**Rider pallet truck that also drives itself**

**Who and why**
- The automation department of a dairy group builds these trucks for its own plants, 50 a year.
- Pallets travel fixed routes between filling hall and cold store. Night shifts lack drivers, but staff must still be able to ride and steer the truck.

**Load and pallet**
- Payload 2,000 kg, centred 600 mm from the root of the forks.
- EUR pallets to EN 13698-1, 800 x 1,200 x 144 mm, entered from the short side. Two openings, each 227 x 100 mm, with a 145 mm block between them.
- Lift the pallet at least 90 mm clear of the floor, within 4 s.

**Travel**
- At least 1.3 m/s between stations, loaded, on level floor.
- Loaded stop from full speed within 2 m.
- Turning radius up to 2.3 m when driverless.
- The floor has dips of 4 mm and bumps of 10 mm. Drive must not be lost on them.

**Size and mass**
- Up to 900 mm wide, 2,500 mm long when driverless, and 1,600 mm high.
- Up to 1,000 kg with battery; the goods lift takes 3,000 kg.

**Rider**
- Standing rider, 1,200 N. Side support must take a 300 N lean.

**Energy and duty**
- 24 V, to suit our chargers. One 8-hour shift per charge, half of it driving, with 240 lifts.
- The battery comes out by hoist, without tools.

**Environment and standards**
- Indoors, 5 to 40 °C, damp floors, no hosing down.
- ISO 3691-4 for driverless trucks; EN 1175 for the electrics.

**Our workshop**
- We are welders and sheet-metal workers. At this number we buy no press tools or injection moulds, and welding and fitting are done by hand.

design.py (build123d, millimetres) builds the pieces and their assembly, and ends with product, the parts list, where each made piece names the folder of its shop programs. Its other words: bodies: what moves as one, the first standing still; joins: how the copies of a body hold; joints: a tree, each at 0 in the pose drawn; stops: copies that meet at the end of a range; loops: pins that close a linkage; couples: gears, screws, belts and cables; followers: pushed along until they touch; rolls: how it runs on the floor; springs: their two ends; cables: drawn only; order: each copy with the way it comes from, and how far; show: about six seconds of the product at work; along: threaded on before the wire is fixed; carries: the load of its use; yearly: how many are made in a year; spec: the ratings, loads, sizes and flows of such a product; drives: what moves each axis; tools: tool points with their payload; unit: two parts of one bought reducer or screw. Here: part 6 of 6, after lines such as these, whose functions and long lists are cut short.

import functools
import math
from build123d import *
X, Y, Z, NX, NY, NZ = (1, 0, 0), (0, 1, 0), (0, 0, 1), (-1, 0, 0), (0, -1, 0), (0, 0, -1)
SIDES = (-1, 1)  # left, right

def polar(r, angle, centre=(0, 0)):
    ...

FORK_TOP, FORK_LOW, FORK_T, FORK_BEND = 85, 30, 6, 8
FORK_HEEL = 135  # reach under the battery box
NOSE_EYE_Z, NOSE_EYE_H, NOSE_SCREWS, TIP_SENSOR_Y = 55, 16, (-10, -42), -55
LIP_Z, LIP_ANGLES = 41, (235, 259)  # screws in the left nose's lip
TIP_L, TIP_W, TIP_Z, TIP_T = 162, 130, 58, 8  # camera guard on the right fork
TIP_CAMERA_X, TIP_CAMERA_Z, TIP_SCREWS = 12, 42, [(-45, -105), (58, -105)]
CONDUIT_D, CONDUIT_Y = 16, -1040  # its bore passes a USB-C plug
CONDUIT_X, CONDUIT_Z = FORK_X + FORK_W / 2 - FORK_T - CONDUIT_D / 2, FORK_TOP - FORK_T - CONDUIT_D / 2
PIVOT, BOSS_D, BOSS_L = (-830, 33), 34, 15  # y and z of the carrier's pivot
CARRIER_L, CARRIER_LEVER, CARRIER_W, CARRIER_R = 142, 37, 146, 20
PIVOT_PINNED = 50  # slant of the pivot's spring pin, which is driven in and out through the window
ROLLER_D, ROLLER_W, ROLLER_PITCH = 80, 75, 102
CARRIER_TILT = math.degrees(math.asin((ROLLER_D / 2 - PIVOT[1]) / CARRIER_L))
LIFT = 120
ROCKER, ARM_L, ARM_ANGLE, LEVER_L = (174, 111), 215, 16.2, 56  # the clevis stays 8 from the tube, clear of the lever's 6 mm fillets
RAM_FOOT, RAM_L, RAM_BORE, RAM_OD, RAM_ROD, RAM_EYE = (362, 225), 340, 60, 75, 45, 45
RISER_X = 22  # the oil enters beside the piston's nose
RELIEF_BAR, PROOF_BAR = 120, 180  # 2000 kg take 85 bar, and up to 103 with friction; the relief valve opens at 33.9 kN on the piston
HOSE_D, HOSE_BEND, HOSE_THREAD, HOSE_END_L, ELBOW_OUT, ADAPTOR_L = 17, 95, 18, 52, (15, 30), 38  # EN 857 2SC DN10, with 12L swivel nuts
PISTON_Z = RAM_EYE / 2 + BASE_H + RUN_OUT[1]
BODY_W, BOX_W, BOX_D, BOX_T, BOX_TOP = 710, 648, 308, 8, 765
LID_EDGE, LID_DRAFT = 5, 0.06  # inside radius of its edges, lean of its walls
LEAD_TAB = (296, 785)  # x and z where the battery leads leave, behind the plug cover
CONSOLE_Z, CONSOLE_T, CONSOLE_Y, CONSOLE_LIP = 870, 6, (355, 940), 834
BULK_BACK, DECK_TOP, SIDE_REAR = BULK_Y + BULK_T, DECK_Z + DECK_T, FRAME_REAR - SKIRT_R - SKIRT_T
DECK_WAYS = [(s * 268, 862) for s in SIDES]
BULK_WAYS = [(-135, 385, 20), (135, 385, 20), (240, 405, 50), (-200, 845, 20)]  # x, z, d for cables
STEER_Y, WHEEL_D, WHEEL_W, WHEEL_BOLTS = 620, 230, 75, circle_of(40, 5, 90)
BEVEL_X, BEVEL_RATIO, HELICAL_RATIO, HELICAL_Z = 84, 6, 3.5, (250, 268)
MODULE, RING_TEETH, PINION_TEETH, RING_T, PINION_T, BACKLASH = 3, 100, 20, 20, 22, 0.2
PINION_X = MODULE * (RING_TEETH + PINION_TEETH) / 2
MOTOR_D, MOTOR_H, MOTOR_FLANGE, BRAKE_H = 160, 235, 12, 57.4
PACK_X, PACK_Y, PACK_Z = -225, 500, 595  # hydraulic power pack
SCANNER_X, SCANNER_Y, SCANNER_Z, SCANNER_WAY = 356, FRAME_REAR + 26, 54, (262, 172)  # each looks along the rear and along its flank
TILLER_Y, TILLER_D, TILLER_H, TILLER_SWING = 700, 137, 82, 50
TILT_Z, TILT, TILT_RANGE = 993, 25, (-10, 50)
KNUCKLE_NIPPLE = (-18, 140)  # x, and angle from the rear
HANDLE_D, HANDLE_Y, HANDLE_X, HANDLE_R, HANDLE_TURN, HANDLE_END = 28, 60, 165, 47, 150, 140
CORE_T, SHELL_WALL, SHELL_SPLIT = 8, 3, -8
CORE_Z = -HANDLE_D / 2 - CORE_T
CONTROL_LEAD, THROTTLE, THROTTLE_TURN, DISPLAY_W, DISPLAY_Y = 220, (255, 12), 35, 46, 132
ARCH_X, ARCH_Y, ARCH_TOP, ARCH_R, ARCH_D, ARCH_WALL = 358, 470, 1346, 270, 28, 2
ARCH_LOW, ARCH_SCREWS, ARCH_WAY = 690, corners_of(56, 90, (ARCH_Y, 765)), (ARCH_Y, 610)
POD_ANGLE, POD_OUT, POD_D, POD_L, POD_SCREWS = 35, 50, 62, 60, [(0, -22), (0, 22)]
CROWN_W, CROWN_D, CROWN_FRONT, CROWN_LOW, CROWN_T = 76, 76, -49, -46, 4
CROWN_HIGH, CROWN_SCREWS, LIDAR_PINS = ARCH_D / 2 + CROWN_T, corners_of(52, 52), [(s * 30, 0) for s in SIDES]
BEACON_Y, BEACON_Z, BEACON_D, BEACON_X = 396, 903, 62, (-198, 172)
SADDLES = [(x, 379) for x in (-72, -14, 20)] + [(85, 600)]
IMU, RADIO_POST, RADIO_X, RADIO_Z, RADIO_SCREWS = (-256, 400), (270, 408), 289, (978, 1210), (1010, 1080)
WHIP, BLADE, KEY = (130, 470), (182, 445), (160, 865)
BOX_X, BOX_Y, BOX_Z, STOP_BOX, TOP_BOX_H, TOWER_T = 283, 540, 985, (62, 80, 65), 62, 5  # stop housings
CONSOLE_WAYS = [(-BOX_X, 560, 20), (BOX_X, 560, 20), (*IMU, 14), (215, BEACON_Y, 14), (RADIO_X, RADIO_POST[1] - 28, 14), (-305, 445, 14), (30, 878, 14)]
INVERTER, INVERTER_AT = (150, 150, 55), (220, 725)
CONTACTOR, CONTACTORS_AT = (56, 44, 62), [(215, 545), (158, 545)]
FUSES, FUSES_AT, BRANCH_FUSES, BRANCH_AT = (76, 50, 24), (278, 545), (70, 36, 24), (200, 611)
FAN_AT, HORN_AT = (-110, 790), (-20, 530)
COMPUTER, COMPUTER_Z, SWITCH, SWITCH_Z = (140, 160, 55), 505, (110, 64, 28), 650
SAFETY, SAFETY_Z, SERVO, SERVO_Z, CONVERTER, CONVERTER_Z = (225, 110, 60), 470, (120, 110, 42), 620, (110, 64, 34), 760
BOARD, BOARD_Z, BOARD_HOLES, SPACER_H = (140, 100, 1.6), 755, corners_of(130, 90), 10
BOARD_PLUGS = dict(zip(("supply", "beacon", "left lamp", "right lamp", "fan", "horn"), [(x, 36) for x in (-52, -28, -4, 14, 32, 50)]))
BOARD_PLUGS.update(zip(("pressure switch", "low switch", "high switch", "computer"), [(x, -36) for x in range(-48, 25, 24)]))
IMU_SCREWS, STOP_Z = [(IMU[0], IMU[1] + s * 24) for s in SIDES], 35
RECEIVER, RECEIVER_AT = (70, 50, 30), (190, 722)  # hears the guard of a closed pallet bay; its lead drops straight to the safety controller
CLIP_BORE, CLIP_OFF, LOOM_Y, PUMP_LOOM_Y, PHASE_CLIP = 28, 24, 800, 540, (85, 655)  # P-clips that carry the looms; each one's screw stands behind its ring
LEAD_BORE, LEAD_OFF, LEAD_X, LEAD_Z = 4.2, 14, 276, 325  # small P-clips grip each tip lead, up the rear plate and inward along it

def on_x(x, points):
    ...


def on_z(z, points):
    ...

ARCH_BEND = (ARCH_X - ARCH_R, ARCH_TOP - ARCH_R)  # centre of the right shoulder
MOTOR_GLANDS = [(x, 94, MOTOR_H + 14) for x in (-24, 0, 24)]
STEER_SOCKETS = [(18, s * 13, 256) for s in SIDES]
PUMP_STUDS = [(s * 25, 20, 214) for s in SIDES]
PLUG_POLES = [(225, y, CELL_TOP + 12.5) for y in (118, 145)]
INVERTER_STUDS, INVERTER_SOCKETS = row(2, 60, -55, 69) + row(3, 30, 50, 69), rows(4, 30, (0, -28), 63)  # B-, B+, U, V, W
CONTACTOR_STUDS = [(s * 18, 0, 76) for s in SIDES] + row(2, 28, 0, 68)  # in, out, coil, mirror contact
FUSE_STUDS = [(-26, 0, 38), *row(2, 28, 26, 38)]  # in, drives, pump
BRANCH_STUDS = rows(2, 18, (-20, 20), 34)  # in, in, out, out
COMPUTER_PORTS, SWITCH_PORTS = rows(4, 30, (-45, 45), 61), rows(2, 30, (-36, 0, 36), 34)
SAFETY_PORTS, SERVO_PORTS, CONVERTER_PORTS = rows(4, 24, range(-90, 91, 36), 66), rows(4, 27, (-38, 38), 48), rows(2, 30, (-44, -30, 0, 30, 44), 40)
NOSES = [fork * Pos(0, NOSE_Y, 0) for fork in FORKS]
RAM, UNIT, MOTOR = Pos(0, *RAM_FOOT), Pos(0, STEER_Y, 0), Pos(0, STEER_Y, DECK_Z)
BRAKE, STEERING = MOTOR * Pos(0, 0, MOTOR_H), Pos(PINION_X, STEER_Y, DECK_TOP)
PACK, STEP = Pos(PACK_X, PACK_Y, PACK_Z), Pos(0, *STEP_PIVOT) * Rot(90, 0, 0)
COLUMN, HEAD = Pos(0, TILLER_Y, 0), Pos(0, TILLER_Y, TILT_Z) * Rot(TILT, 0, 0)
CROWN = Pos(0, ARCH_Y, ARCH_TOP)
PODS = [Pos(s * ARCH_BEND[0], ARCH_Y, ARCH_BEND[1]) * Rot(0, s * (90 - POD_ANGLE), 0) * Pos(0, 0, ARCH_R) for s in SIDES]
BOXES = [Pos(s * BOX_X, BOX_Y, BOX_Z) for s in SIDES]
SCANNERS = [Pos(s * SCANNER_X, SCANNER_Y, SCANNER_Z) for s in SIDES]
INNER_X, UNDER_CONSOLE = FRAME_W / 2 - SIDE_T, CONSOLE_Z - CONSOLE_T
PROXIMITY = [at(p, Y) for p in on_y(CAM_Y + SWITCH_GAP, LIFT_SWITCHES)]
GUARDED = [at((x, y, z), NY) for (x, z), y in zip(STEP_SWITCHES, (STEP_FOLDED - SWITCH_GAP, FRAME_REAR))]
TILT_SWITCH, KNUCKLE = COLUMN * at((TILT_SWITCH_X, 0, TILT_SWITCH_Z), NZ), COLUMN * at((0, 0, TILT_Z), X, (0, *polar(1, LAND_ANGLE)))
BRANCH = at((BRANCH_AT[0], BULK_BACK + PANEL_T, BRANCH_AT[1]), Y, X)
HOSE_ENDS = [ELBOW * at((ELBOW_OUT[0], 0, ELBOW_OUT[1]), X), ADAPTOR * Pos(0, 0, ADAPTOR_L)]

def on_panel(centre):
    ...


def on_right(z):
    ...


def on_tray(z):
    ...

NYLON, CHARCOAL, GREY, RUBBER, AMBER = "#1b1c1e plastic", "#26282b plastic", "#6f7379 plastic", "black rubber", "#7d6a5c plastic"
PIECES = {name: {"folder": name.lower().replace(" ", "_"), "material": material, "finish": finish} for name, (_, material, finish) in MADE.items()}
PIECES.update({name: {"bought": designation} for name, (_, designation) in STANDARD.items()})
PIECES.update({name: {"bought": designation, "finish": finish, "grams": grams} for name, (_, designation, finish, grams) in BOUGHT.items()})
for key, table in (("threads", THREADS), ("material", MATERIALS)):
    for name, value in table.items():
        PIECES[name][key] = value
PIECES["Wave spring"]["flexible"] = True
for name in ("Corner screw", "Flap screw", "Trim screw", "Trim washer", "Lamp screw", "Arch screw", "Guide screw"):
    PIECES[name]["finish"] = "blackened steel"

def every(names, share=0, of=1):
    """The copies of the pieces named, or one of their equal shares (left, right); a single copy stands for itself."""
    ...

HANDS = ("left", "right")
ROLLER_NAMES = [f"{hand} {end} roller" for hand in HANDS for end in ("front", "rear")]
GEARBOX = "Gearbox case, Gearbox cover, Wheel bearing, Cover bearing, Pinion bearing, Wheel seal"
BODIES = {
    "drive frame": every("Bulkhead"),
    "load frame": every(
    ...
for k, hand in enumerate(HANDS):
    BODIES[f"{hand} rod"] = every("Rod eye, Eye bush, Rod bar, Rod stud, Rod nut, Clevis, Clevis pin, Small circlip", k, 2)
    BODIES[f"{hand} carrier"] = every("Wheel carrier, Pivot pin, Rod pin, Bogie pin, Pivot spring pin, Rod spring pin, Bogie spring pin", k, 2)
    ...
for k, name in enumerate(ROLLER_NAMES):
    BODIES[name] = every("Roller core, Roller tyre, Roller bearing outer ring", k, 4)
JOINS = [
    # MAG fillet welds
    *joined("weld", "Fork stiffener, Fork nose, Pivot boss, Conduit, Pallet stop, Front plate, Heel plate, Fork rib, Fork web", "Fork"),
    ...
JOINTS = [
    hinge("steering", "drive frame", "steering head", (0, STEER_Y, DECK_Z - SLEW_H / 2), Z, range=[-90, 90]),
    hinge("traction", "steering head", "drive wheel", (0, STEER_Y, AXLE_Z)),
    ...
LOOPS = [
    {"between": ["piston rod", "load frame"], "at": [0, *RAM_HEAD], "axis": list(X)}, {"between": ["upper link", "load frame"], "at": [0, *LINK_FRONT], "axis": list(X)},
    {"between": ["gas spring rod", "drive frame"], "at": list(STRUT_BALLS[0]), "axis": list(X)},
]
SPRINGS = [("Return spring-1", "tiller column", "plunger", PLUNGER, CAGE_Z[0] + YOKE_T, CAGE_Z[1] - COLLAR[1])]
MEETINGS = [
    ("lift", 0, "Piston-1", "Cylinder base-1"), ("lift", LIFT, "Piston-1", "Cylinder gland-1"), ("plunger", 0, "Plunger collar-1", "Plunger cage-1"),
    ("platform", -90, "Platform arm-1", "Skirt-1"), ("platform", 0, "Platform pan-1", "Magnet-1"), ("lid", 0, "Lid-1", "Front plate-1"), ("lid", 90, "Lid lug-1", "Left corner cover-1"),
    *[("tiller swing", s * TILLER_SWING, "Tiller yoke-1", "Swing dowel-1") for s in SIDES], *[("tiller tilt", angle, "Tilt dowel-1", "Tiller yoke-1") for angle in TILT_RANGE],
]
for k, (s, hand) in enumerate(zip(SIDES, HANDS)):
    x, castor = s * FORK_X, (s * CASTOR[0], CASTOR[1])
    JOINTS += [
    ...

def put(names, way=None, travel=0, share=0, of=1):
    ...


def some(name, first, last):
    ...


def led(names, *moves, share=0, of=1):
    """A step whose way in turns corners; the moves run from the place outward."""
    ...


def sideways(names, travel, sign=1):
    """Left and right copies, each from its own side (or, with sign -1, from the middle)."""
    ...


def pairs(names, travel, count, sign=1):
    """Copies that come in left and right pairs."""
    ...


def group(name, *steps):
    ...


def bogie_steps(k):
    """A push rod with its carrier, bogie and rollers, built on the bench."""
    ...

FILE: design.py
def castor_steps(k):
    """A castor on its swing arm, which presses the spring together on its way up."""
    hand, half, inward = HANDS[k], dict(share=k, of=2), (-SIDES[k], 0, 0)
    return [
        group(f"{hand} castor", put("Castor plate", **half), put(f"Link tube-{k + 3}", NY, 20), *[put("Link bush", (s, 0, 0), 30, 4 + 2 * k + j, 8) for j, s in enumerate(SIDES)],
              put("Castor shim", NZ, 20, **half), put("Castor top, Castor fork, Castor wheel", NZ, 20, **half), put("Castor screw", NZ, 30, **half)),
        put(f"@{hand} castor", NZ, 170), put(f"Ram pin-{k + 5}", inward, 130), put(f"Keeper screw-{k + 5}", inward, 30),
    ]


HEAD_UP, HEAD_DOWN = (0, *polar(1, 90 + TILT)), (0, *polar(1, TILT - 90))
POD_WAYS = [(s * x, 0, z) for s in SIDES for x, z in [polar(1, POD_ANGLE)]]
ORDER = [
    # drive frame: welded, coated, then fitted out from behind
    put("Bulkhead"), put("Link lug, Castor lug", Y, 20), put("Arm lug, Ram lug", NY, 20), put("Skirt", Y, 20), put("Skirt rib", Z, 320), put("Deck", Z, 20), put("Left side frame, Right side frame", Z, 20), put("Console", Z, 60),
    put("Platform lug, Scanner bracket", Y, 20), put("Guard post", Z, 20),
    put(some("Small grommet", 1, 5) + ", Small grommet-12, Grommet-4, Grommet-5", NZ, 15), put("Large grommet-1, Large grommet-2", Z, 25), put("Large grommet-3", NX, 25), put("Large grommet-4", X, 25),
    put(some("Grommet", 1, 3) + ", Small grommet-6, Small grommet-7, Battery grommet, Fan guard", NY, 20), put("Fan guard screw", NY, 20),
    put("Castor post", NZ, 320), put("Castor post screw", Z, 45), put("Castor spring", NZ, 320), *castor_steps(0), *castor_steps(1), put("Drop stop washer", NZ, 100), put("Drop stop screw", NZ, 100),
    put("Magnet", Y, 25), led("Magnet nut", (0, -15, 0), (0, 0, -280)),
    put("Proximity switch", NY, 40), put("Switch nut-1, Switch nut-2", Y, 30), put("Safety switch", Y, 60), put("Switch nut-3, Switch nut-4", NY, 45),
    put("Fan, Horn", Y, 520), put("Fan screw, Horn screw", Y, 45),
    put("Valve block, Pump motor, Oil tank", Y, 480), put("Power pack screw", NY, 35), put("Elbow", NY, 30), put("Hose end-1", NZ, 20),
    group("power panel", put("Power panel"), put("Traction controller, Contactor, Fuse holder, Branch fuse holder", Y, 20), put("Controller screw, Contactor screw", Y, 20)),
    led("@power panel", (0, 10, 0), (-60, 0, 0), (0, 520, 0)), led("Panel screw", (0, 90, 0), (-60, 0, 0), (0, 420, 0)),
    led("Safety controller, Steering controller, Converter", (-60, 0, 0), (0, 300, 0)), led("Side unit screw", (-80, 0, 0), (0, 300, 0)),
    put("Rubber mount", X, 15),
    group("computer tray", put("Computer tray"), put("Computer, Network switch, Board spacer", X, 20), put("Tray unit screw", X, 20), put("Interface board", X, 20), put("Board screw", X, 15)),
    led("@computer tray", (20, 0, 0), (0, 300, 0)), led("Tray screw", (25, 0, 0), (0, 260, 0)),
    # what is screwed to the console from below
    put("Radio post, Beacon post, Guard cowl", Z, 20), led("Post screw", (0, 0, -70), (0, -120, 0)), led("Cowl screw", (0, 0, -25), (0, 100, 0)), put("Cable saddle", NZ, 40), put("Saddle screw", Z, 20),
    put("Key switch", Z, 60), put("Panel nut-4", NZ, 45), put(some("Cable clip", 1, 6), NZ, 40), led(some("Clip screw", 1, 6), (0, 0, -70), (0, 420, 0)),
    group("tiller base", put("Tiller base"), put("Tiller bush-1", NZ, 30), put("Tiller bush-2, Swing dowel", Z, 30)),
    put("@tiller base", Z, 20), put("Tiller base screw", NZ, 30),
    group("tiller column", put("Tiller yoke"), put("Tiller shaft", NZ, 20), put("Plunger cage", Y, 30), put("Plunger collar", X, 45), put("Return spring", X, 45), put("Return plunger", Z, 110), put("Collar spring pin", X, 40),
          put("Tilt switch", Z, 50), put("Tilt switch nut", Z, 15)),
    put("@tiller column", Z, 140), *[put(name, NZ, 50) for name in ("Tiller shim-1", "Wave spring", "Tiller shim-2", "Circlip")],
    put("Tiller sensor, Tiller sensor rotor", NZ, 45), put("Tiller sensor screw", NZ, 20), put("Rotor set screw", Y, 15),
    # steering and drive unit
    group("steering motor", put("Steering motor, Steering output"), put("Pinion key", (*polar(1, 180 / PINION_TEETH), 0), 10)),
    led("@steering motor", (0, 0, 90), (0, 380, 0)), led("Steering motor screw", (0, 0, 280), (0, 380, 0)),
    *[led(name, (0, 0, -40), (-80, 0, 0), (0, 0, -260)) for name in ("Steering pinion", "Pinion washer", "Pinion screw")],
    group("drive unit", put(f"{GEARBOX}, Wheel shaft, Crown wheel, Bevel shaft"), led("Drive wheel rim, Drive tyre", (-170, 0, 0)), put("Wheel bolt", NX, 35),
          put("Unit dowel", Z, 20), put("Ring gear", Z, 70), put("Slewing inner ring, Slewing outer ring", Z, 50), put("Gearbox screw", Z, 80)),
    put("@drive unit", NZ, 340), put("Ring screw", Z, 45), led("Steering encoder, Encoder pinion", (0, 0, 90), (0, 380, 0)), put("Steering encoder screw", Z, 80),
    group("motor", put("Motor housing, Motor stator, Motor rotor, Motor bearing"), put("Input pinion", NZ, 40)),
    led("@motor", (0, 0, 113), (0, 450, 0)), led(some("Unit screw", 1, 4), (0, 0, 100), (0, 360, 0)),
    *[led(f"Unit screw-{k}", (0, 0, 100), (s * 49, 0, 0), (0, 440, 0)) for s, k in zip(SIDES, (5, 6))],
    led("Brake body, Brake plate, Brake disc", (0, 0, 85), (0, 420, 0)), put("Brake screw", Z, 80), put("Encoder", Z, 30), put("Encoder screw", Z, 20),
    put("Cable clip-7, Cable clip-8", Z, 20), put("Clip screw-7, Clip screw-8", Z, 40),
    # lift cylinder, upper link and rocker
    group("barrel", put("Cylinder base"), put("Ram eye-1", NZ, 20), put("Cylinder barrel", Z, 20), put("Burst valve", NX, 45), put("Hose adaptor", NX, 20), put("Grease nipple-1", NY, 15)),
    group("gland", put("Cylinder gland"), put("Wiper", Z, 15)),
    group("piston", put("Piston"), put("Piston seal", NZ, 40)),
    group("piston rod", put("Piston rod"), put("Ram eye-2", Z, 20), put("Grease nipple-2", Z, 15), put("@gland", NZ, 210), put("@piston", NZ, 45)),
    group("cylinder", put("@barrel"), put("@piston rod", Z, 240)),
    put("@cylinder", NY, 80), put("Ram pin-1", X, 130), put("Keeper screw-1", X, 30), put("Hose end-2", NX, 20),

    group("upper link", put("Link web"), *[put("Link tube", (0, *polar(s, ARM_ANGLE)), 20, k, 4) for k, s in enumerate(SIDES)], *pairs("Link bush", 30, 4)[:4]),
    put("@upper link", NY, 200), put("Ram pin-4", X, 130), put("Keeper screw-4", X, 30),
    group("rocker", put("Rocker tube"), *sideways("Rocker arm", 100), *sideways("Rod lever", 55), *sideways("Rocker bush, Lever bush", 30), *pairs("Arm bush", 25, 2)[:2]),
    # load frame
    *bogie_steps(0), *bogie_steps(1),
    group("camera", put("Camera housing"), put("Depth camera, Depth camera glass", Z, 40), put("Depth camera screw", NZ, 15)),
    group("tip sensor", put("Tip bracket-1"), put("Tip sensor", NY, 20), put("Tip sensor screw", Y, 15)),
    *[group(f"{hand} fork", put("Fork", share=k, of=2), *[put("Pivot boss", (-s, 0, 0), 25, 2 * k + j, 4) for j, s in enumerate(SIDES)], put("Conduit", Y, 1200, k, 2), put("Fork stiffener", NZ, 30, k, 2),
            put("Fork nose", NY, 20, k, 2), *[put("Tip plate", NY, 130)][:k]) for k, hand in enumerate(HANDS)],
    *[group(f"{hand} foot", put(f"{hand.title()} corner foot"), put("Toe flap", (-s, 0, 0), 20, k, 2), put("Flap screw", (s, 0, 0), 25, k, 2),
            put("Flap washer", (-s, 0, 0), 15, k, 2), put("Flap nut", (-s, 0, 0), 15, k, 2)) for k, (s, hand) in enumerate(zip(SIDES, HANDS))],
    group("load frame", put("Front plate"), put("Battery floor", Y, 20), put("Heel plate, Fork rib", NZ, 100), put("@left fork", NZ, 40), put("@right fork", NZ, 40), put("Fork web", Y, 190), *sideways("Box side", 20), put("Rear plate", Y, 20),
          put("Cross beam", Y, 20), put("Channel cheek", Y, 60), put("Lid post", NX, 20), put("Pallet stop", NY, 20), *pairs("Pivot bush", 25, 2, -1), put("Large grommet-5", NY, 25),
          put("Lead clip", Y, 20), put(some("Clip screw", 9, 12), Y, 20),
          put("@tip sensor", NZ, 60), put("Tip bracket-2", NZ, 60), put("Nose screw", Z, 20), put("Nose nut", NZ, 50), put("@camera", NZ, 45), put("Camera housing screw", NZ, 40),
          *[put("Lip screw", (*polar(1, angle), 0), 15, k, 2) for k, angle in enumerate(LIP_ANGLES)], put("Rod guide", NZ, 60), put("Guide screw", Z, 30),
          put("@rocker", NZ, 150), put("Rocker shaft", X, 520), *sideways("Shaft washer", 15), *sideways("Shaft bolt", 35),
          put("@left leg", NZ, 110), put("@right leg", NZ, 110), *sideways("Pivot pin", 200), put("Pivot spring pin", (0, *polar(1, PIVOT_PINNED - CARRIER_TILT)), 90),
          *sideways("Clevis pin", 55, -1), *sideways("Small circlip", 10),
          put("@left foot", NX, 90), put("@right foot", X, 90), put("Right corner cover", X, 90),
          put(some("Corner screw", 4, 10), NY, 20), put(some("Corner screw", 13, 16), Y, 20), put("Front trim", NY, 30), put("Trim washer", NY, 10), put("Trim screw", NY, 20)),
    put("@load frame", NY, 130), *pairs("Arm pin", 60, 2)[:2], put("Ram pin-2, Ram pin-3", X, 130), put("Keeper screw-7", NX, 30), put("Keeper screw-2, Keeper screw-3, Keeper screw-8", X, 30),
    # console, tiller head and guards
    put("Whip aerial, Blade aerial, Stop tower", Z, 25), put("Tower screw", Z, 20),
    group("beacon", put("Beacon body, Red lens, Amber lens, Green lens"), put("Beacon bracket", X, 20), put("Beacon base screw", X, 20)),
    put("@beacon", Z, 100), put("Post cap", Z, 25), put("Beacon end screw", NX, 30), put("Beacon bracket screw", Z, 20), put("Inertial unit", Z, 20), put("Inertial unit screw", Z, 45),
    put("Gate receiver", Z, 20), put("Receiver screw", Z, 45),
    put("Left stop housing, Right stop housing", Z, 20), put("Stop housing screw", Z, 80), put("Small grommet-8, Small grommet-9", NZ, 15),
    put("Stop button-1, Stop head-1", NX, 50), put("Stop button-2, Stop head-2", X, 50), led("Panel nut-1", (38, 0, 0), (0, 0, 60)), led("Panel nut-2", (-38, 0, 0), (0, 0, 60)),
    group("router", put("Router plate"), put("Router", Z, 20), put("Router screw", NZ, 20)),
    group("top stop", put("Top stop housing"), put("Stop button-3, Stop head-3", Z, 50), put("Panel nut-3", NZ, 60)),
    put("@router", Z, 20), put("@top stop", Z, 20), put("Housing lid screw", Z, 80),
    *[group(f"{hand} guard", put("Guard hoop", share=k, of=2), put("Guard web", NZ, 170, k, 2), put("Guard dowel", (s, 0, 0), 25, k, 2),
            put("Friction disc", (s, 0, 0), 15, k + 2, 4), put("Guard pad", Z, 250, k, 2)) for k, (s, hand) in enumerate(zip(SIDES, HANDS))],
    put("@left guard", X, 25), put("@right guard", NX, 25), put("Pivot washer-5", X, 10), put("Pivot washer-6", NX, 10), *sideways("Guard bolt", 50, -1),
    group("tiller head", put("Tiller core"), put("Tiller knuckle", (0, *polar(1, 180 + TILT)), 30), put("Tiller handle", HEAD_UP, 30),
          *[put("Handle plug", (HEAD * Pos(s * x, y)).position - HEAD.position, 20, k, 2) for k, s in enumerate(SIDES) for x, y in [polar(1, HANDLE_TURN)]], put("Upper shell", HEAD_UP, 60),
          put("Control head, Throttle, Display, Belly button", HEAD_UP, 50), put("Control head screw, Small grommet-10", HEAD_DOWN, 25), put("Lower shell", HEAD_DOWN, 40), put("Shell screw", HEAD_DOWN, 35),
          put("Grease nipple-3", (0, *polar(1, KNUCKLE_NIPPLE[1])), 15), *[put(name, way, 10) for name, way in zip(every("Tilt spring"), (NX, NX, X, X))],
          put("Friction disc-1", NX, 10), put("Friction disc-2", X, 10)),
    put("@tiller head", Z, 70), put("Tilt dowel", NX, 100), put("Pivot washer-4", X, 10), put("Tilt bolt", X, 120), put("Pivot washer-1", NX, 30), put("Pivot nut-1", NX, 30),
    *[put(name, way, 30) for k, (way, spring) in enumerate(zip((NX, X), every("Disc spring")), 2) for name in (f"Pivot washer-{k}", spring, f"Pivot nut-{k}")],
    # arch
    group("crown camera", put("Crown cradle"), put("Crown camera, Crown lens", NY, 20), put("Crown camera screw", Y, 20)),
    *[group(f"{hand} pod", put("Pod housing", share=k, of=2), put("Spot lamp", Y, 70, k, 2), put("Lamp screw", NY, 20, k, 2)) for k, hand in enumerate(HANDS)],
    group("arch", put("Arch"), *sideways("Arch foot", 20, -1), put("Crown cap", Z, 30), put("Arch grommet", NZ, 20), put("Small grommet-11", Y, 15), *[put("Lamp grommet", way, 15, k, 2) for k, way in enumerate(POD_WAYS)],
          put("Lidar base, Lidar window, Lidar cap", Z, 20), put("Lidar screw", NZ, 30), put("@crown camera", NZ, 70), put("Cradle screw", NZ, 80),
          *[step for k, (hand, way) in enumerate(zip(HANDS, POD_WAYS)) for inward in [[-v for v in way]] for step in (put(f"@{hand} pod", way, 30), put("Pod clamp", inward, 30, k, 2), put("Pod screw", inward, 30, k, 2))]),
    put("@arch", Z, 600), *sideways("Arch pin", 25), *sideways("Arch screw", 25), put("Radio, Radio band", NY, 20), led("Radio screw", (0, 35, 0), (0, 0, 40), (-200, 0, 0), (0, -150, 0)),
    # battery and covers
    put("Battery tray, Battery cells, Battery plug, Battery fuse", Z, 700),  # unplugged, it is hoisted straight out past the open lid, with no tools
    group("lid", put("Lid"), put("Lid lug", NZ, 80), put("Plug cover", X, 20), put("Plug cover screw", (-1, 0, -LID_DRAFT), 20)),
    put("@lid", Z, 60), put("Lid washer", NX, 25), *[put(name, (0, -s, 0), 35, k, 2) for k, s in enumerate(SIDES) for name in ("Lid bolt washer", "Lid bolt")],
    *[put("Lid spring", (0, SIDES[k % 2], 0), 15, k, 4) for k in range(4)], *[put("Lid nut", (0, s, 0), 15, k, 2) for k, s in enumerate(SIDES)],
    put("Left corner cover", NX, 90), put(some("Corner screw", 1, 3), NY, 20), put(some("Corner screw", 11, 12), Y, 20),
    *[led("Linkage guard", (s * 5, 0, 0), (0, -15, 0), (s * 40, 0, 0), share=k, of=2) for k, s in enumerate(SIDES)], *sideways("Linkage guard screw", 20),
    *[led(f"{hand.title()} side cover", (s * 7, 0, 0), (0, 62, 0), (s * 40, 0, 0)) for s, hand in zip(SIDES, HANDS)], *sideways("Side cover screw", 20),
    put("Rear cover, Wheel door", Y, 20), put("Rear cover washer", Y, 10), put("Rear cover screw, Door screw", Y, 20),
    # platform and scanners
    group("platform", put("Platform pan"), put("Platform arm, Strut lug", Y, 40), *pairs("Arm bush", 25, 2)[2:], put("Platform mat", NY, 15)),
    put("@platform", Y, 80), *pairs("Arm pin", 60, 2, -1)[2:], put("Keeper screw-9", X, 30), put("Keeper screw-10", NX, 30), led("Gas spring tube, Gas spring rod, Ball stud", (14, 0, 0), (0, 90, 0)),
    *sideways("Scanner body, Scanner hood", 100), put("Scanner screw", NZ, 25),
]


# ---------------------------------------------------------------- cables

def terminals(place, points):
    return [(place * Pos(p)).position for p in points]


def run(start, **moves):
    """Corners of a way that leaves a point, or goes on from other corners, along one axis after another."""
    corners = [Vector(p) for p in (start if isinstance(start, list) else [start])]
    for axis, value in moves.items():
        corners.append(Vector(*[value if name == axis else v for name, v in zip("xyz", corners[-1])]))
    return corners


def back(end, **moves):
    return run(end, **moves)[::-1]


def cable(d, *stretches, finish=RUBBER, bend=0):
    """A stretch is a list of corners on the drive frame, or (body, corners). Corners are rounded to bend, or to 3.5 diameters."""
    corners = [(body, Vector(p)) for s in stretches for body, points in [s if isinstance(s, tuple) else ("drive frame", s)] for p in points]
    legs = [b - a for (_, a), (_, b) in zip(corners, corners[1:])]
    turns = [0, *[math.tan(math.radians(a.get_angle(b)) / 2) for a, b in zip(legs, legs[1:])], 0]
    fits = [0.98 * leg.length / max(a + b, 1e-6) for leg, a, b in zip(legs, turns, turns[1:])]
    way = [(*corners[0], legs[0])]
    for (body, corner), a, b, turn, *room in zip(corners[1:], legs, legs[1:], turns[1:], fits, fits[1:]):
        a, b, radius = a.normalized(), b.normalized(), min(bend or 3.5 * d, *room)
        crest = [(body, corner + (b - a).normalized() * radius * (math.hypot(1, turn) - 1), a + b)] if turn > 0.45 else []
        way += [(body, corner - a * radius * turn, a), *crest, (body, corner + b * radius * turn, b)] if turn > 0.01 else []
    way.append((*corners[-1], legs[-1]))
    return {"d": d, "finish": finish, "through": [[body, [round(v, 2) for v in p], [round(v, 4) for v in heading.normalized()]] for body, p, heading in way]}


def down_arch(side, start, out, dy):
    """Inside the arch from an angle of its shoulder, then out of its foot to the hole in the side."""
    shoulder = [polar(ARCH_R + out, angle, ARCH_BEND) for angle in range(start, -1, -10)]
    return [(side * x, ARCH_Y + dy, z) for x, z in shoulder + [(ARCH_X + out, ARCH_WAY[1] - out)]]


def from_lamp(k):
    return terminals(PODS[k], [(0, 0, POD_OUT - 25), (0, 0, -1)]) + down_arch(SIDES[k], 20, 0, 3)


def from_stop(k, height, dx):
    """Behind a stop button's contacts and down through housing and tower."""
    return terminals(BOXES[k], [(dx, 9.7, height), (dx, 23, height)])


def under_console(start, z):
    """Through the saddles and the bulkhead."""
    x, height, _ = BULK_WAYS[3]
    return [*start, (100, SADDLES[0][1], z), (x + 3, SADDLES[0][1], z), (x + 3, 400, height + 2 * (z - 848))]


def loom(y, z, reach, lane):
    """From right to left through a row of clips; lane is (radius, angle) in their rings."""
    return on_x(reach, [polar(*lane, (y, z))]) + on_x(-reach, [polar(*lane, (y, z))])


def top_loom(k):
    return loom(LOOM_Y, TOP_RING, 200, (8, 40 * k))


def pump_loom(k):
    return loom(PUMP_LOOM_Y, TOP_RING, 135, (7, 120 * k))


def deck_loom(k):
    return loom(LOOM_Y, DECK_TOP + CLIP_BORE / 2 + 2, 150, (6, 90 * k))


def along_fork(k, *tip):
    """From a nose through the conduit, and through the clips behind the battery box."""
    x, y = SIDES[k] * CONDUIT_X, BOX_D + LEAD_BORE / 2 + 2
    clipped = run((SIDES[k] * LEAD_X, y, 160), z=LEAD_Z, x=BULK_WAYS[k][0])
    return "load frame", [*terminals(NOSES[k], tip), (x, CONDUIT_Y - 20, CONDUIT_Z), (x, FORK_HEEL + 30, CONDUIT_Z), *clipped]


def tip_loop(k):
    x, z, _ = BULK_WAYS[k]
    return [(x, 380, z)]


def from_scanner(k):
    s, (x, z) = SIDES[k], SCANNER_WAY
    return [*terminals(SCANNERS[k], [(0, 0, 97)]), (s * SCANNER_X, SCANNER_Y, z), (s * x, SCANNER_Y, z), (s * x, DECK_WAYS[k][1] + 50, z), (DECK_WAYS[k][0] + s * 6, DECK_WAYS[k][1], z + 40)]


def from_platform(k):
    x, y = DECK_WAYS[1]
    return run(GUARDED_ENDS[k], y=y + 5 * SIDES[k], x=x - 5)


def from_plug(k, **moves):
    """From a pole up under the plug cover and through the rear plate's tab; it hangs in a loop behind the linkage guard."""
    s, pole = SIDES[k], Vector(PLUG_POLES[k])
    x, y, way = LEAD_TAB[0] - s * 5.5, 374 + s * 7, BULK_WAYS[2][0] + s * 6
    box = [pole, (x, pole.Y, pole.Z), (x, pole.Y + 60, LEAD_TAB[1]), (x, BOX_D + 34, LEAD_TAB[1]), (x, BOX_D + 34, 705), (320, y, 630), (320, y, 500)]
    return ("load frame", box), run((320, y, 250), x=way, z=BULK_WAYS[2][1], **moves)


def motor_loop(k):
    """A phase lead rises from its gland and swings round to the clip."""
    gland, (y, z) = terminals(MOTOR, MOTOR_GLANDS)[k], polar(8, 180 + 90 * k, (PHASE_CLIP[1], TOP_RING))
    return ("steering head", [gland, gland + (0, 0, 110)]), [(-85 + 30 * k, y + 25, z - 65), (-55 + 15 * k, y, z), (PHASE_CLIP[0] + 50, y, z)]


def to_saddle(k, *start):
    """A thin lead rises from the motor, with slack for its sweep."""
    x, (y, z) = SADDLES[3][0], polar(2.6, 90 + 120 * k, (SADDLES[3][1], TOP_RING))
    return ("steering head", terminals(MOTOR, start)), [(-70 + 15 * k, y + 10 * k, z - 40), (-20, y, z), (x + 25, y, z)]


def coiled(body, start, way, radius, turns, **moves):
    """A coiled lead from a body of the tiller to a way through the console."""
    end = run([(*way[:2], CONSOLE_Z + 20), (*way[:2], UNDER_CONSOLE)], **moves)
    axis, count = Plane(start[-1], z_dir=end[0] - start[-1]), 6 * turns
    coils = [axis.from_local_coords((*polar(radius, 60 * k), (end[0] - start[-1]).length * (k + 2) / (count + 4))) for k in range(count + 1)]
    return (body, [*start, *coils[:count // 2]]), [*coils[count // 2:], *end]


TOP_RING = UNDER_CONSOLE - CLIP_BORE / 2 - 2
MINUS, PLUS, *PHASES = terminals(on_panel(INVERTER_AT), INVERTER_STUDS)
BUS = terminals(on_panel(INVERTER_AT), INVERTER_SOCKETS)
LINE, PUMP_SWITCH = [terminals(on_panel(centre), CONTACTOR_STUDS) for centre in CONTACTORS_AT]
FUSED, PUMP, STEER = terminals(on_panel(FUSES_AT), FUSE_STUDS), terminals(PACK, PUMP_STUDS), terminals(STEERING, STEER_SOCKETS)
BRANCHES = terminals(BRANCH, BRANCH_STUDS)
SAFE, SERVO_IO, OUTLETS = terminals(on_right(SAFETY_Z), SAFETY_PORTS), terminals(on_right(SERVO_Z), SERVO_PORTS), terminals(on_right(CONVERTER_Z), CONVERTER_PORTS)
COMPUTER_IO, NETWORK = terminals(on_tray(COMPUTER_Z), COMPUTER_PORTS), terminals(on_tray(SWITCH_Z), SWITCH_PORTS)
PLUGS = dict(zip(BOARD_PLUGS, terminals(on_tray(BOARD_Z), on_z(SPACER_H + BOARD[2] + 9, BOARD_PLUGS.values()))))
SWITCH_ENDS, GUARDED_ENDS, HOSE = [[terminals(place, [(0, 0, z)])[0] for place in places] for places, z in ((PROXIMITY, 46), (GUARDED, 46), (HOSE_ENDS, HOSE_END_L))]
KEY_ENDS = [(KEY[0] + s * 5, KEY[1], CONSOLE_Z - 45) for s in SIDES]
RED, WHITE = "#b01c16 plastic", "#e8e8e2 plastic"

# 24 V from the battery, 200 A pole fuse, line contactor, then 160 A: traction controller (110 A, 250 A for seconds, 25 mm2) and, through 40 A, steering controller (21 A, 42 A peak, 6 mm2).
# 24 V behind the line contactor, 125 A fuse, pump contactor: pump motor (120 A for the 3 s of a lift, 25 mm2). Either contactor stops it, if the other welds.
# 24 V ahead of the line contactor, 20 A: converter (2.5 mm2). The key switches it on, and it cuts out at 19 V, so nothing drains a parked truck.
# The charger goes into the battery's own plug, under the lid: so the lid stands open and the truck is dead while the cells gas.
# 24 V, 10 A, from the converter's fused outlets: safety controller, interface board, and the key feeds that precharge both motor controllers before the contactor closes.
# 12 V, 12 A, from the converter: computer and network switch, which powers lidar, crown camera, router and radio over their leads.
# Traction controller: three phase leads, and the motor's speed and temperature sensors.
# Steering motor and its encoder: steering controller, which also reads the tiller sensor's first channel.
#   The safety controller reads the second, and stops the truck if the steering encoder does not follow it.
# The safety controller reads, on two channels, three stop buttons, two scanners, the gate receiver, the key's mode, platform up and down, the tiller's tilt switch, traction and steering encoder,
#   and both contactors' mirror contacts; it also reads the tip sensor. It feeds both contactor coils, the brake coil, the lowering valve's coil (1 A, both poles switched) and both controllers' safe torque off,
#   so a stop cuts all three drives, shuts the lowering valve and lets the brake fall.
#   Driverless travel needs the platform up. No scanner looks past the forks, so that way it is held to 0.3 m/s, with horn and beacon on (ISO 3691-4), and needs a closed bay's signal at the gate receiver.
# The interface board switches beacon, lamps, fan and horn, and reads the pressure switch and both lift switches.
# CAN joins computer, traction, steering and safety controllers and the control head. Depth camera and inertial unit are on USB. Thin leads carry both poles.
CABLES = [
    cable(10, *from_plug(0, y=405), back(LINE[0], y=550, z=405), finish=RED),  # battery plus to the line contactor
    cable(10, *from_plug(1, y=535), back(MINUS, y=545, x=255)),  # battery minus
    cable(10, run(LINE[1], y=555, x=280), back(FUSED[0], y=525), finish=RED),  # line contactor to the fuses
    cable(10, run(FUSED[1], y=555, z=670), back(PLUS, y=515), finish=RED),  # drives' fuse to the traction controller
    cable(10, run(FUSED[2], y=545), back(PUMP_SWITCH[0], y=560, x=275), finish=RED),  # pump fuse to its contactor
    cable(10, run(PUMP_SWITCH[1], y=550), pump_loom(0), back(PUMP[1], z=840), finish=RED),  # pump plus
    cable(10, run(MINUS, y=560, x=265, z=855), pump_loom(1), back(PUMP[0], z=850, x=-155)),  # pump minus
    cable(10, *motor_loop(0), back(PHASES[0], y=645, z=850, x=155)),  # motor phase U
    cable(10, *motor_loop(1), back(PHASES[1], y=655, x=140)),  # motor phase V
    cable(10, *motor_loop(2), back(PHASES[2], y=665, z=860)),  # motor phase W
    cable(10, run(PLUS, y=545), back(BRANCHES[0], y=535), finish=RED),  # to the steering fuse
    cable(10, run(LINE[0], y=550, z=585), back(BRANCHES[1], y=530), finish=RED),  # to the converter's fuse
    cable(HOSE_D, run(HOSE[0], z=490), ("barrel", [(PACK_X, RAM_FOOT[0], 390), *back(HOSE[1], x=PACK_X)]), bend=HOSE_BEND),  # pressure hose, 250 bar
    cable(5, run(BRANCHES[2], y=480), back(SERVO_IO[2], x=225), finish=RED),  # steering plus
    cable(5, run(MINUS, y=555), back(SERVO_IO[0], x=250, y=555)),  # steering minus
    cable(12, run(STEER[1], z=660), back(SERVO_IO[4], x=210)),  # steering motor, 3 x 6 mm2
    cable(4, run(STEER[0], z=630, x=240), back(SERVO_IO[1], x=245)),  # steering motor's encoder
    cable(4, run(BRANCHES[3], y=695), back(OUTLETS[0], x=230), finish=RED),  # converter plus
    cable(4, run(MINUS, y=525, x=240, z=745), back(OUTLETS[1], x=255)),  # converter minus
    cable(4, run(KEY_ENDS[0], z=780), back(OUTLETS[8], x=155)),  # key switch to the converter
    cable(4, run(KEY_ENDS[1], z=800), back(SAFE[20], x=185, y=860)),  # key switch's mode contacts
    cable(4, run(OUTLETS[4], x=245), back(SAFE[12], x=245)),  # safety controller's supply
    cable(4, run(OUTLETS[2], x=250, z=725), back(BUS[2], y=520)),  # traction controller's key feed and precharge
    cable(4, run(OUTLETS[5], x=275), back(SERVO_IO[5], x=265, y=740)),  # steering controller's key feed and precharge
    cable(4, run(OUTLETS[6], x=275, z=845, y=805), top_loom(0), back(PLUGS["supply"], x=-265, z=845, y=805)),  # interface board's supply
    cable(4, run(OUTLETS[9], x=275, y=810, z=855), top_loom(1), back(COMPUTER_IO[7], x=-220, z=840)),  # computer's supply
    cable(4, run(OUTLETS[7], x=270, z=855, y=800), top_loom(2), back(NETWORK[5], x=-255, z=855, y=805)),  # network switch's supply
    cable(4, run(LINE[2], y=525, z=510, x=235), back(SAFE[0], x=240)),  # line contactor's coil
    cable(4, run(LINE[3], y=650), back(SAFE[1], x=235)),  # line contactor's mirror contact
    cable(4, run(PUMP_SWITCH[2], y=525, z=460, x=235), back(SAFE[2], x=240)),  # pump contactor's coil
    cable(4, run(PUMP_SWITCH[3], y=565, z=435), back(SAFE[3], x=245, y=570)),  # pump contactor's mirror contact
    cable(4, run(BUS[6], y=715), back(SAFE[8], x=240)),  # traction controller's safe torque off
    cable(4, run(SERVO_IO[7], x=255), back(SAFE[16], x=245, z=570)),  # steering controller's safe torque off
    cable(4, *to_saddle(1, (0, -38, MOTOR_H + BRAKE_H), (0, -38, 375)), back(SAFE[4], x=230, z=840, y=600)),  # brake
    cable(4, *to_saddle(2, (0, 18, MOTOR_H + BRAKE_H + 34), (0, 18, 385)), back(SAFE[5], x=215, z=845, y=610)),  # traction encoder
    cable(4, *to_saddle(0, (-36, 94, 205), (-56, 94, 205), (-56, 94, 345)), back(BUS[4], y=560, x=110, z=860)),  # motor sensors
    cable(4, run((-PINION_X, STEER_Y, DECK_TOP + 64), z=440, x=-150, y=800), deck_loom(0)[::-1], back(SAFE[15], x=150, y=805)),  # steering encoder
    cable(4, run(from_stop(0, STOP_Z, 0), z=855, x=-220), top_loom(3)[::-1], back(SAFE[17], x=240, z=855)),  # left stop
    cable(4, run(from_stop(1, STOP_Z, 2.2), z=445, x=240), back(SAFE[7], x=240)),  # right stop
    cable(4, run(from_stop(1, 95, -2.2), z=480, x=245), back(SAFE[10], x=245)),  # top stop
    cable(5, run(from_scanner(0), z=380, y=805), deck_loom(1)[::-1], back(SAFE[19], x=150)),  # left scanner
    cable(5, run(from_scanner(1), z=435), back(SAFE[23], x=240, y=865)),  # right scanner
    cable(4, [(*RECEIVER_AT, CONSOLE_Z)], back(SAFE[11], x=RECEIVER_AT[0])),  # gate receiver, with its supply
    cable(4, run(from_platform(0), z=455, x=235), back(SAFE[22], x=235)),  # platform up
    cable(4, run(from_platform(1), z=390, x=235), back(SAFE[21], x=235, y=860)),  # platform down
    cable(4, ("tiller column", run(terminals(TILT_SWITCH, [(0, 0, 46)]), z=805)), back(SAFE[18], x=235, z=805, y=770)),  # tilt switch, down the hollow shaft
    cable(4, along_fork(0, (-15, -66, NOSE_EYE_Z), (-38, -66, NOSE_EYE_Z)), run(tip_loop(0), y=390), deck_loom(2)[::-1], back(SAFE[14], x=150, z=375)),  # tip sensor
    cable(4, run(run(BUS[1], y=560, z=810, x=235), y=785, z=850), top_loom(4), back(COMPUTER_IO[6], x=-210, z=845)),  # CAN to the computer
    cable(4, run(BUS[5], y=550, x=175), back(SAFE[6], x=180, z=695)),  # CAN to the safety controller
    cable(4, run(BUS[3], y=520, z=680), back(SERVO_IO[3], x=265, y=675, z=670)),  # CAN to the steering controller
    cable(5, *coiled("tiller head", terminals(HEAD, [(0, CONTROL_LEAD, CORE_Z + CORE_T), (0, CONTROL_LEAD, CORE_Z - 30)]), CONSOLE_WAYS[6], 18, 4, z=845), back(BUS[0], y=880, z=835)),  # control head
    cable(4, run((0, TILLER_Y + 28, UNDER_CONSOLE - 7), y=765, x=165), back(SERVO_IO[6], x=170)),  # tiller sensor, first channel
    cable(4, run((0, TILLER_Y + 28, UNDER_CONSOLE - 14), y=755, x=180), back(SAFE[13], x=180)),  # tiller sensor, second channel
    cable(5, run(COMPUTER_IO[3], x=-225, y=740), back(NETWORK[2], x=-230)),  # computer to network switch
    cable(4, run(COMPUTER_IO[2], x=-225), back(PLUGS["computer"], x=-235, y=700)),  # computer to interface board
    cable(4, run(terminals(CROWN, [(0, 24, CROWN_HIGH), (0, 24, 3), (0, -5, 3)]) + down_arch(-1, 90, 3, -5), x=-295, y=705), back(NETWORK[0], x=-255, z=610)),  # lidar
    cable(4, run(terminals(CROWN, run([(0, CROWN_FRONT, -9), (0, -34, -9), (0, -34, -38), (0, 25, -38)], z=-3, y=-5)) + down_arch(-1, 90, -3, -5), x=-315, z=660, y=610), back(NETWORK[1], x=-255, y=610)),  # crown camera
    cable(5, run(terminals(BOXES[0], [(0, 15, STOP_BOX[2] + 3), (0, 15, 50), (8, -29, 50), (8, -29, -15)]) + [(*CONSOLE_WAYS[5][:2], CONSOLE_Z + 20)], z=840, x=-270), back(NETWORK[3], x=-250, z=835), finish=WHITE),  # router
    cable(4, run(under_console(run((*CONSOLE_WAYS[4][:2], RADIO_Z[0]), z=845.8), 845.8), y=405), back(NETWORK[4], x=-215, z=830)),  # radio
    cable(4, run(under_console(run((BEACON_X[1], BEACON_Y, BEACON_Z), x=CONSOLE_WAYS[3][0], z=850.2), 850.2), y=505, x=-220), back(PLUGS["beacon"], x=-265, z=760, y=590)),  # beacon
    cable(4, run(run((*IMU, CONSOLE_Z), z=BULK_WAYS[3][1], x=BULK_WAYS[3][0] - 3), y=415), back(COMPUTER_IO[1], x=-220, z=835)),  # inertial unit
    cable(3, run((*WHIP, CONSOLE_Z - 12), z=845, x=225, y=790), top_loom(5), back(COMPUTER_IO[5], x=-205, z=835)),  # whip aerial
    cable(3, run((*BLADE, CONSOLE_Z - 12), z=825, y=775), top_loom(6), back(COMPUTER_IO[4], x=-205, y=805, z=835)),  # blade aerial
    cable(4, along_fork(1, (TIP_CAMERA_X, 27 - TIP_L, TIP_CAMERA_Z), (TIP_CAMERA_X, -118, TIP_CAMERA_Z), (4, -100, 54), (4, -72, 54), (40, -64, 60)), run(tip_loop(1), y=460),
          run((125, 500, BULK_WAYS[1][1]), y=700), back(deck_loom(3)[0], x=180, y=760), run(deck_loom(3)[1], x=-180), back(COMPUTER_IO[0], x=-180, z=370)),  # depth camera
    cable(4, run(from_lamp(0), x=-290, z=745), back(PLUGS["left lamp"], x=-265, z=745)),  # left lamp
    cable(4, run(from_lamp(1), x=315, z=835, y=800), top_loom(7), back(PLUGS["right lamp"], x=-200, y=800)),  # right lamp
    cable(3, run((FAN_AT[0], BULK_BACK + 12, FAN_AT[1] - 40), z=740, x=-130, y=760), back(PLUGS["fan"], x=-270, z=740)),  # fan
    cable(4, run((HORN_AT[0] - 45, BULK_BACK + 22, HORN_AT[1]), x=-125, y=785), back(PLUGS["horn"], x=-220, z=530)),  # horn
    cable(4, run(SAFE[9], x=230, z=820, y=540), pump_loom(2), back(terminals(PACK, [(25, 110, 0)]), y=625, z=825, x=-135)),  # lowering valve
    cable(4, run(terminals(PACK, [(95, 0, 5)]), x=-115, y=560, z=675), back(PLUGS["pressure switch"], x=-215, y=605)),  # pressure switch
    cable(4, run(SWITCH_ENDS[0], y=465, z=385), back(PLUGS["low switch"], x=-240, z=370, y=470)),  # lower lift switch
    cable(4, run(SWITCH_ENDS[1], y=495, x=-110, z=605), back(PLUGS["high switch"], x=-265)),  # upper lift switch
]


def lifted(height, seconds):
    """The bogies stay level on the floor while the carriers swing down."""
    swing = math.degrees(math.asin((PIVOT[1] + height - ROLLER_D / 2) / CARRIER_L)) + CARRIER_TILT
    return {"move": {"lift": height, **{f"{hand} bogie": -round(swing, 1) for hand in HANDS}}, "seconds": seconds, "steady": True}


product = {
    "name": "Driverless rider pallet truck",
    "yearly": 50,
    "pieces": PIECES,
    "bodies": BODIES,
    "joins": JOINS,
    "joints": JOINTS,
    "loops": LOOPS,
    "stops": [{"joint": joint, "at": value, "between": [a, b]} for joint, value, a, b in MEETINGS],
    "springs": [{"copy": copy, "from": [lower, list((place * Pos(0, 0, low)).position)], "to": [upper, list((place * Pos(0, 0, high)).position)]} for copy, lower, upper, place, low, high in SPRINGS],
    "followers": [{"joint": "plunger", "between": ["Return plunger-1", "Tiller core-1"], "toward": 1}],
    "couples": [
        {"follows": "pinion", "drive": "steering", "ratio": -RING_TEETH / PINION_TEETH, "between": ["Steering pinion-1", "Ring gear-1"]},
        {"follows": "encoder pinion", "drive": "steering", "ratio": -RING_TEETH / PINION_TEETH, "between": ["Encoder pinion-1", "Ring gear-1"]},
        {"follows": "bevel shaft", "drive": "traction", "ratio": BEVEL_RATIO, "between": ["Bevel shaft-1", "Crown wheel-1"], "unit": True},
        {"follows": "rotor", "drive": "bevel shaft", "ratio": -HELICAL_RATIO, "between": ["Input pinion-1", "Bevel shaft-1"], "unit": True},
    ],
    "drives": [
        {"joint": "traction", "by": ["Motor stator-1", "Motor rotor-1"], "rated": 155, "peak": 400, "speed": 750, "brake": True},
        {"joint": "steering", "by": ["Steering motor-1", "Steering output-1"], "rated": 250, "peak": 500, "speed": 60},
        {"joint": "lift", "by": ["Cylinder barrel-1", "Piston-1"], "rated": 30500, "peak": 33900, "speed": 40, "brake": True},  # peak at the relief valve, rated at nine tenths of it; the check valve holds the load
    ],
    "tools": [{"on": "Fork-1", "at": [0, -600, FORK_TOP], "payload_kg": 2000}],
    "carries": [{"on": every("Fork"), "newtons": 19620}, {"on": ["Platform mat-1"], "newtons": 1200}],
    "rolls": {"along": list(Y), "driven_by": "traction", "wheels": [
        ["traction", "Drive tyre-1"], *map(list, zip(ROLLER_NAMES, every("Roller tyre"))), *[[f"{hand} castor wheel", wheel] for hand, wheel in zip(HANDS, every("Castor wheel"))]]},
    "cables": CABLES,
    "order": ORDER,
    "show": [
        {"move": {"traction": 300}, "seconds": 1.2},
        *[lifted(height, 0.35) for height in (40, 80, 100, LIFT)],
        {"move": {"steering": 90}, "seconds": 0.7},
        {"move": {"steering": 0}, "seconds": 0.7},
        {"move": {"traction": -200}, "seconds": 1.5},
        *[lifted(height, 0.3) for height in (100, 80, 40, 0)],
    ],
    "spec": {
        "grams": 850000,
        "volts": 24,
        "loads": [{"in": "Cylinder barrel-1", "bar": PROOF_BAR}, {"joint": "platform", "newtons": 1200}],
        "flows": [{"of": "oil", "bar": RELIEF_BAR, "bore": 8, "in": list((HOSE_ENDS[1] * Pos(0, 0, HOSE_END_L - 2)).position), "out": [RISER_X, RAM_FOOT[0], RAM_FOOT[1] + PISTON_Z - 3]}],
    },
}
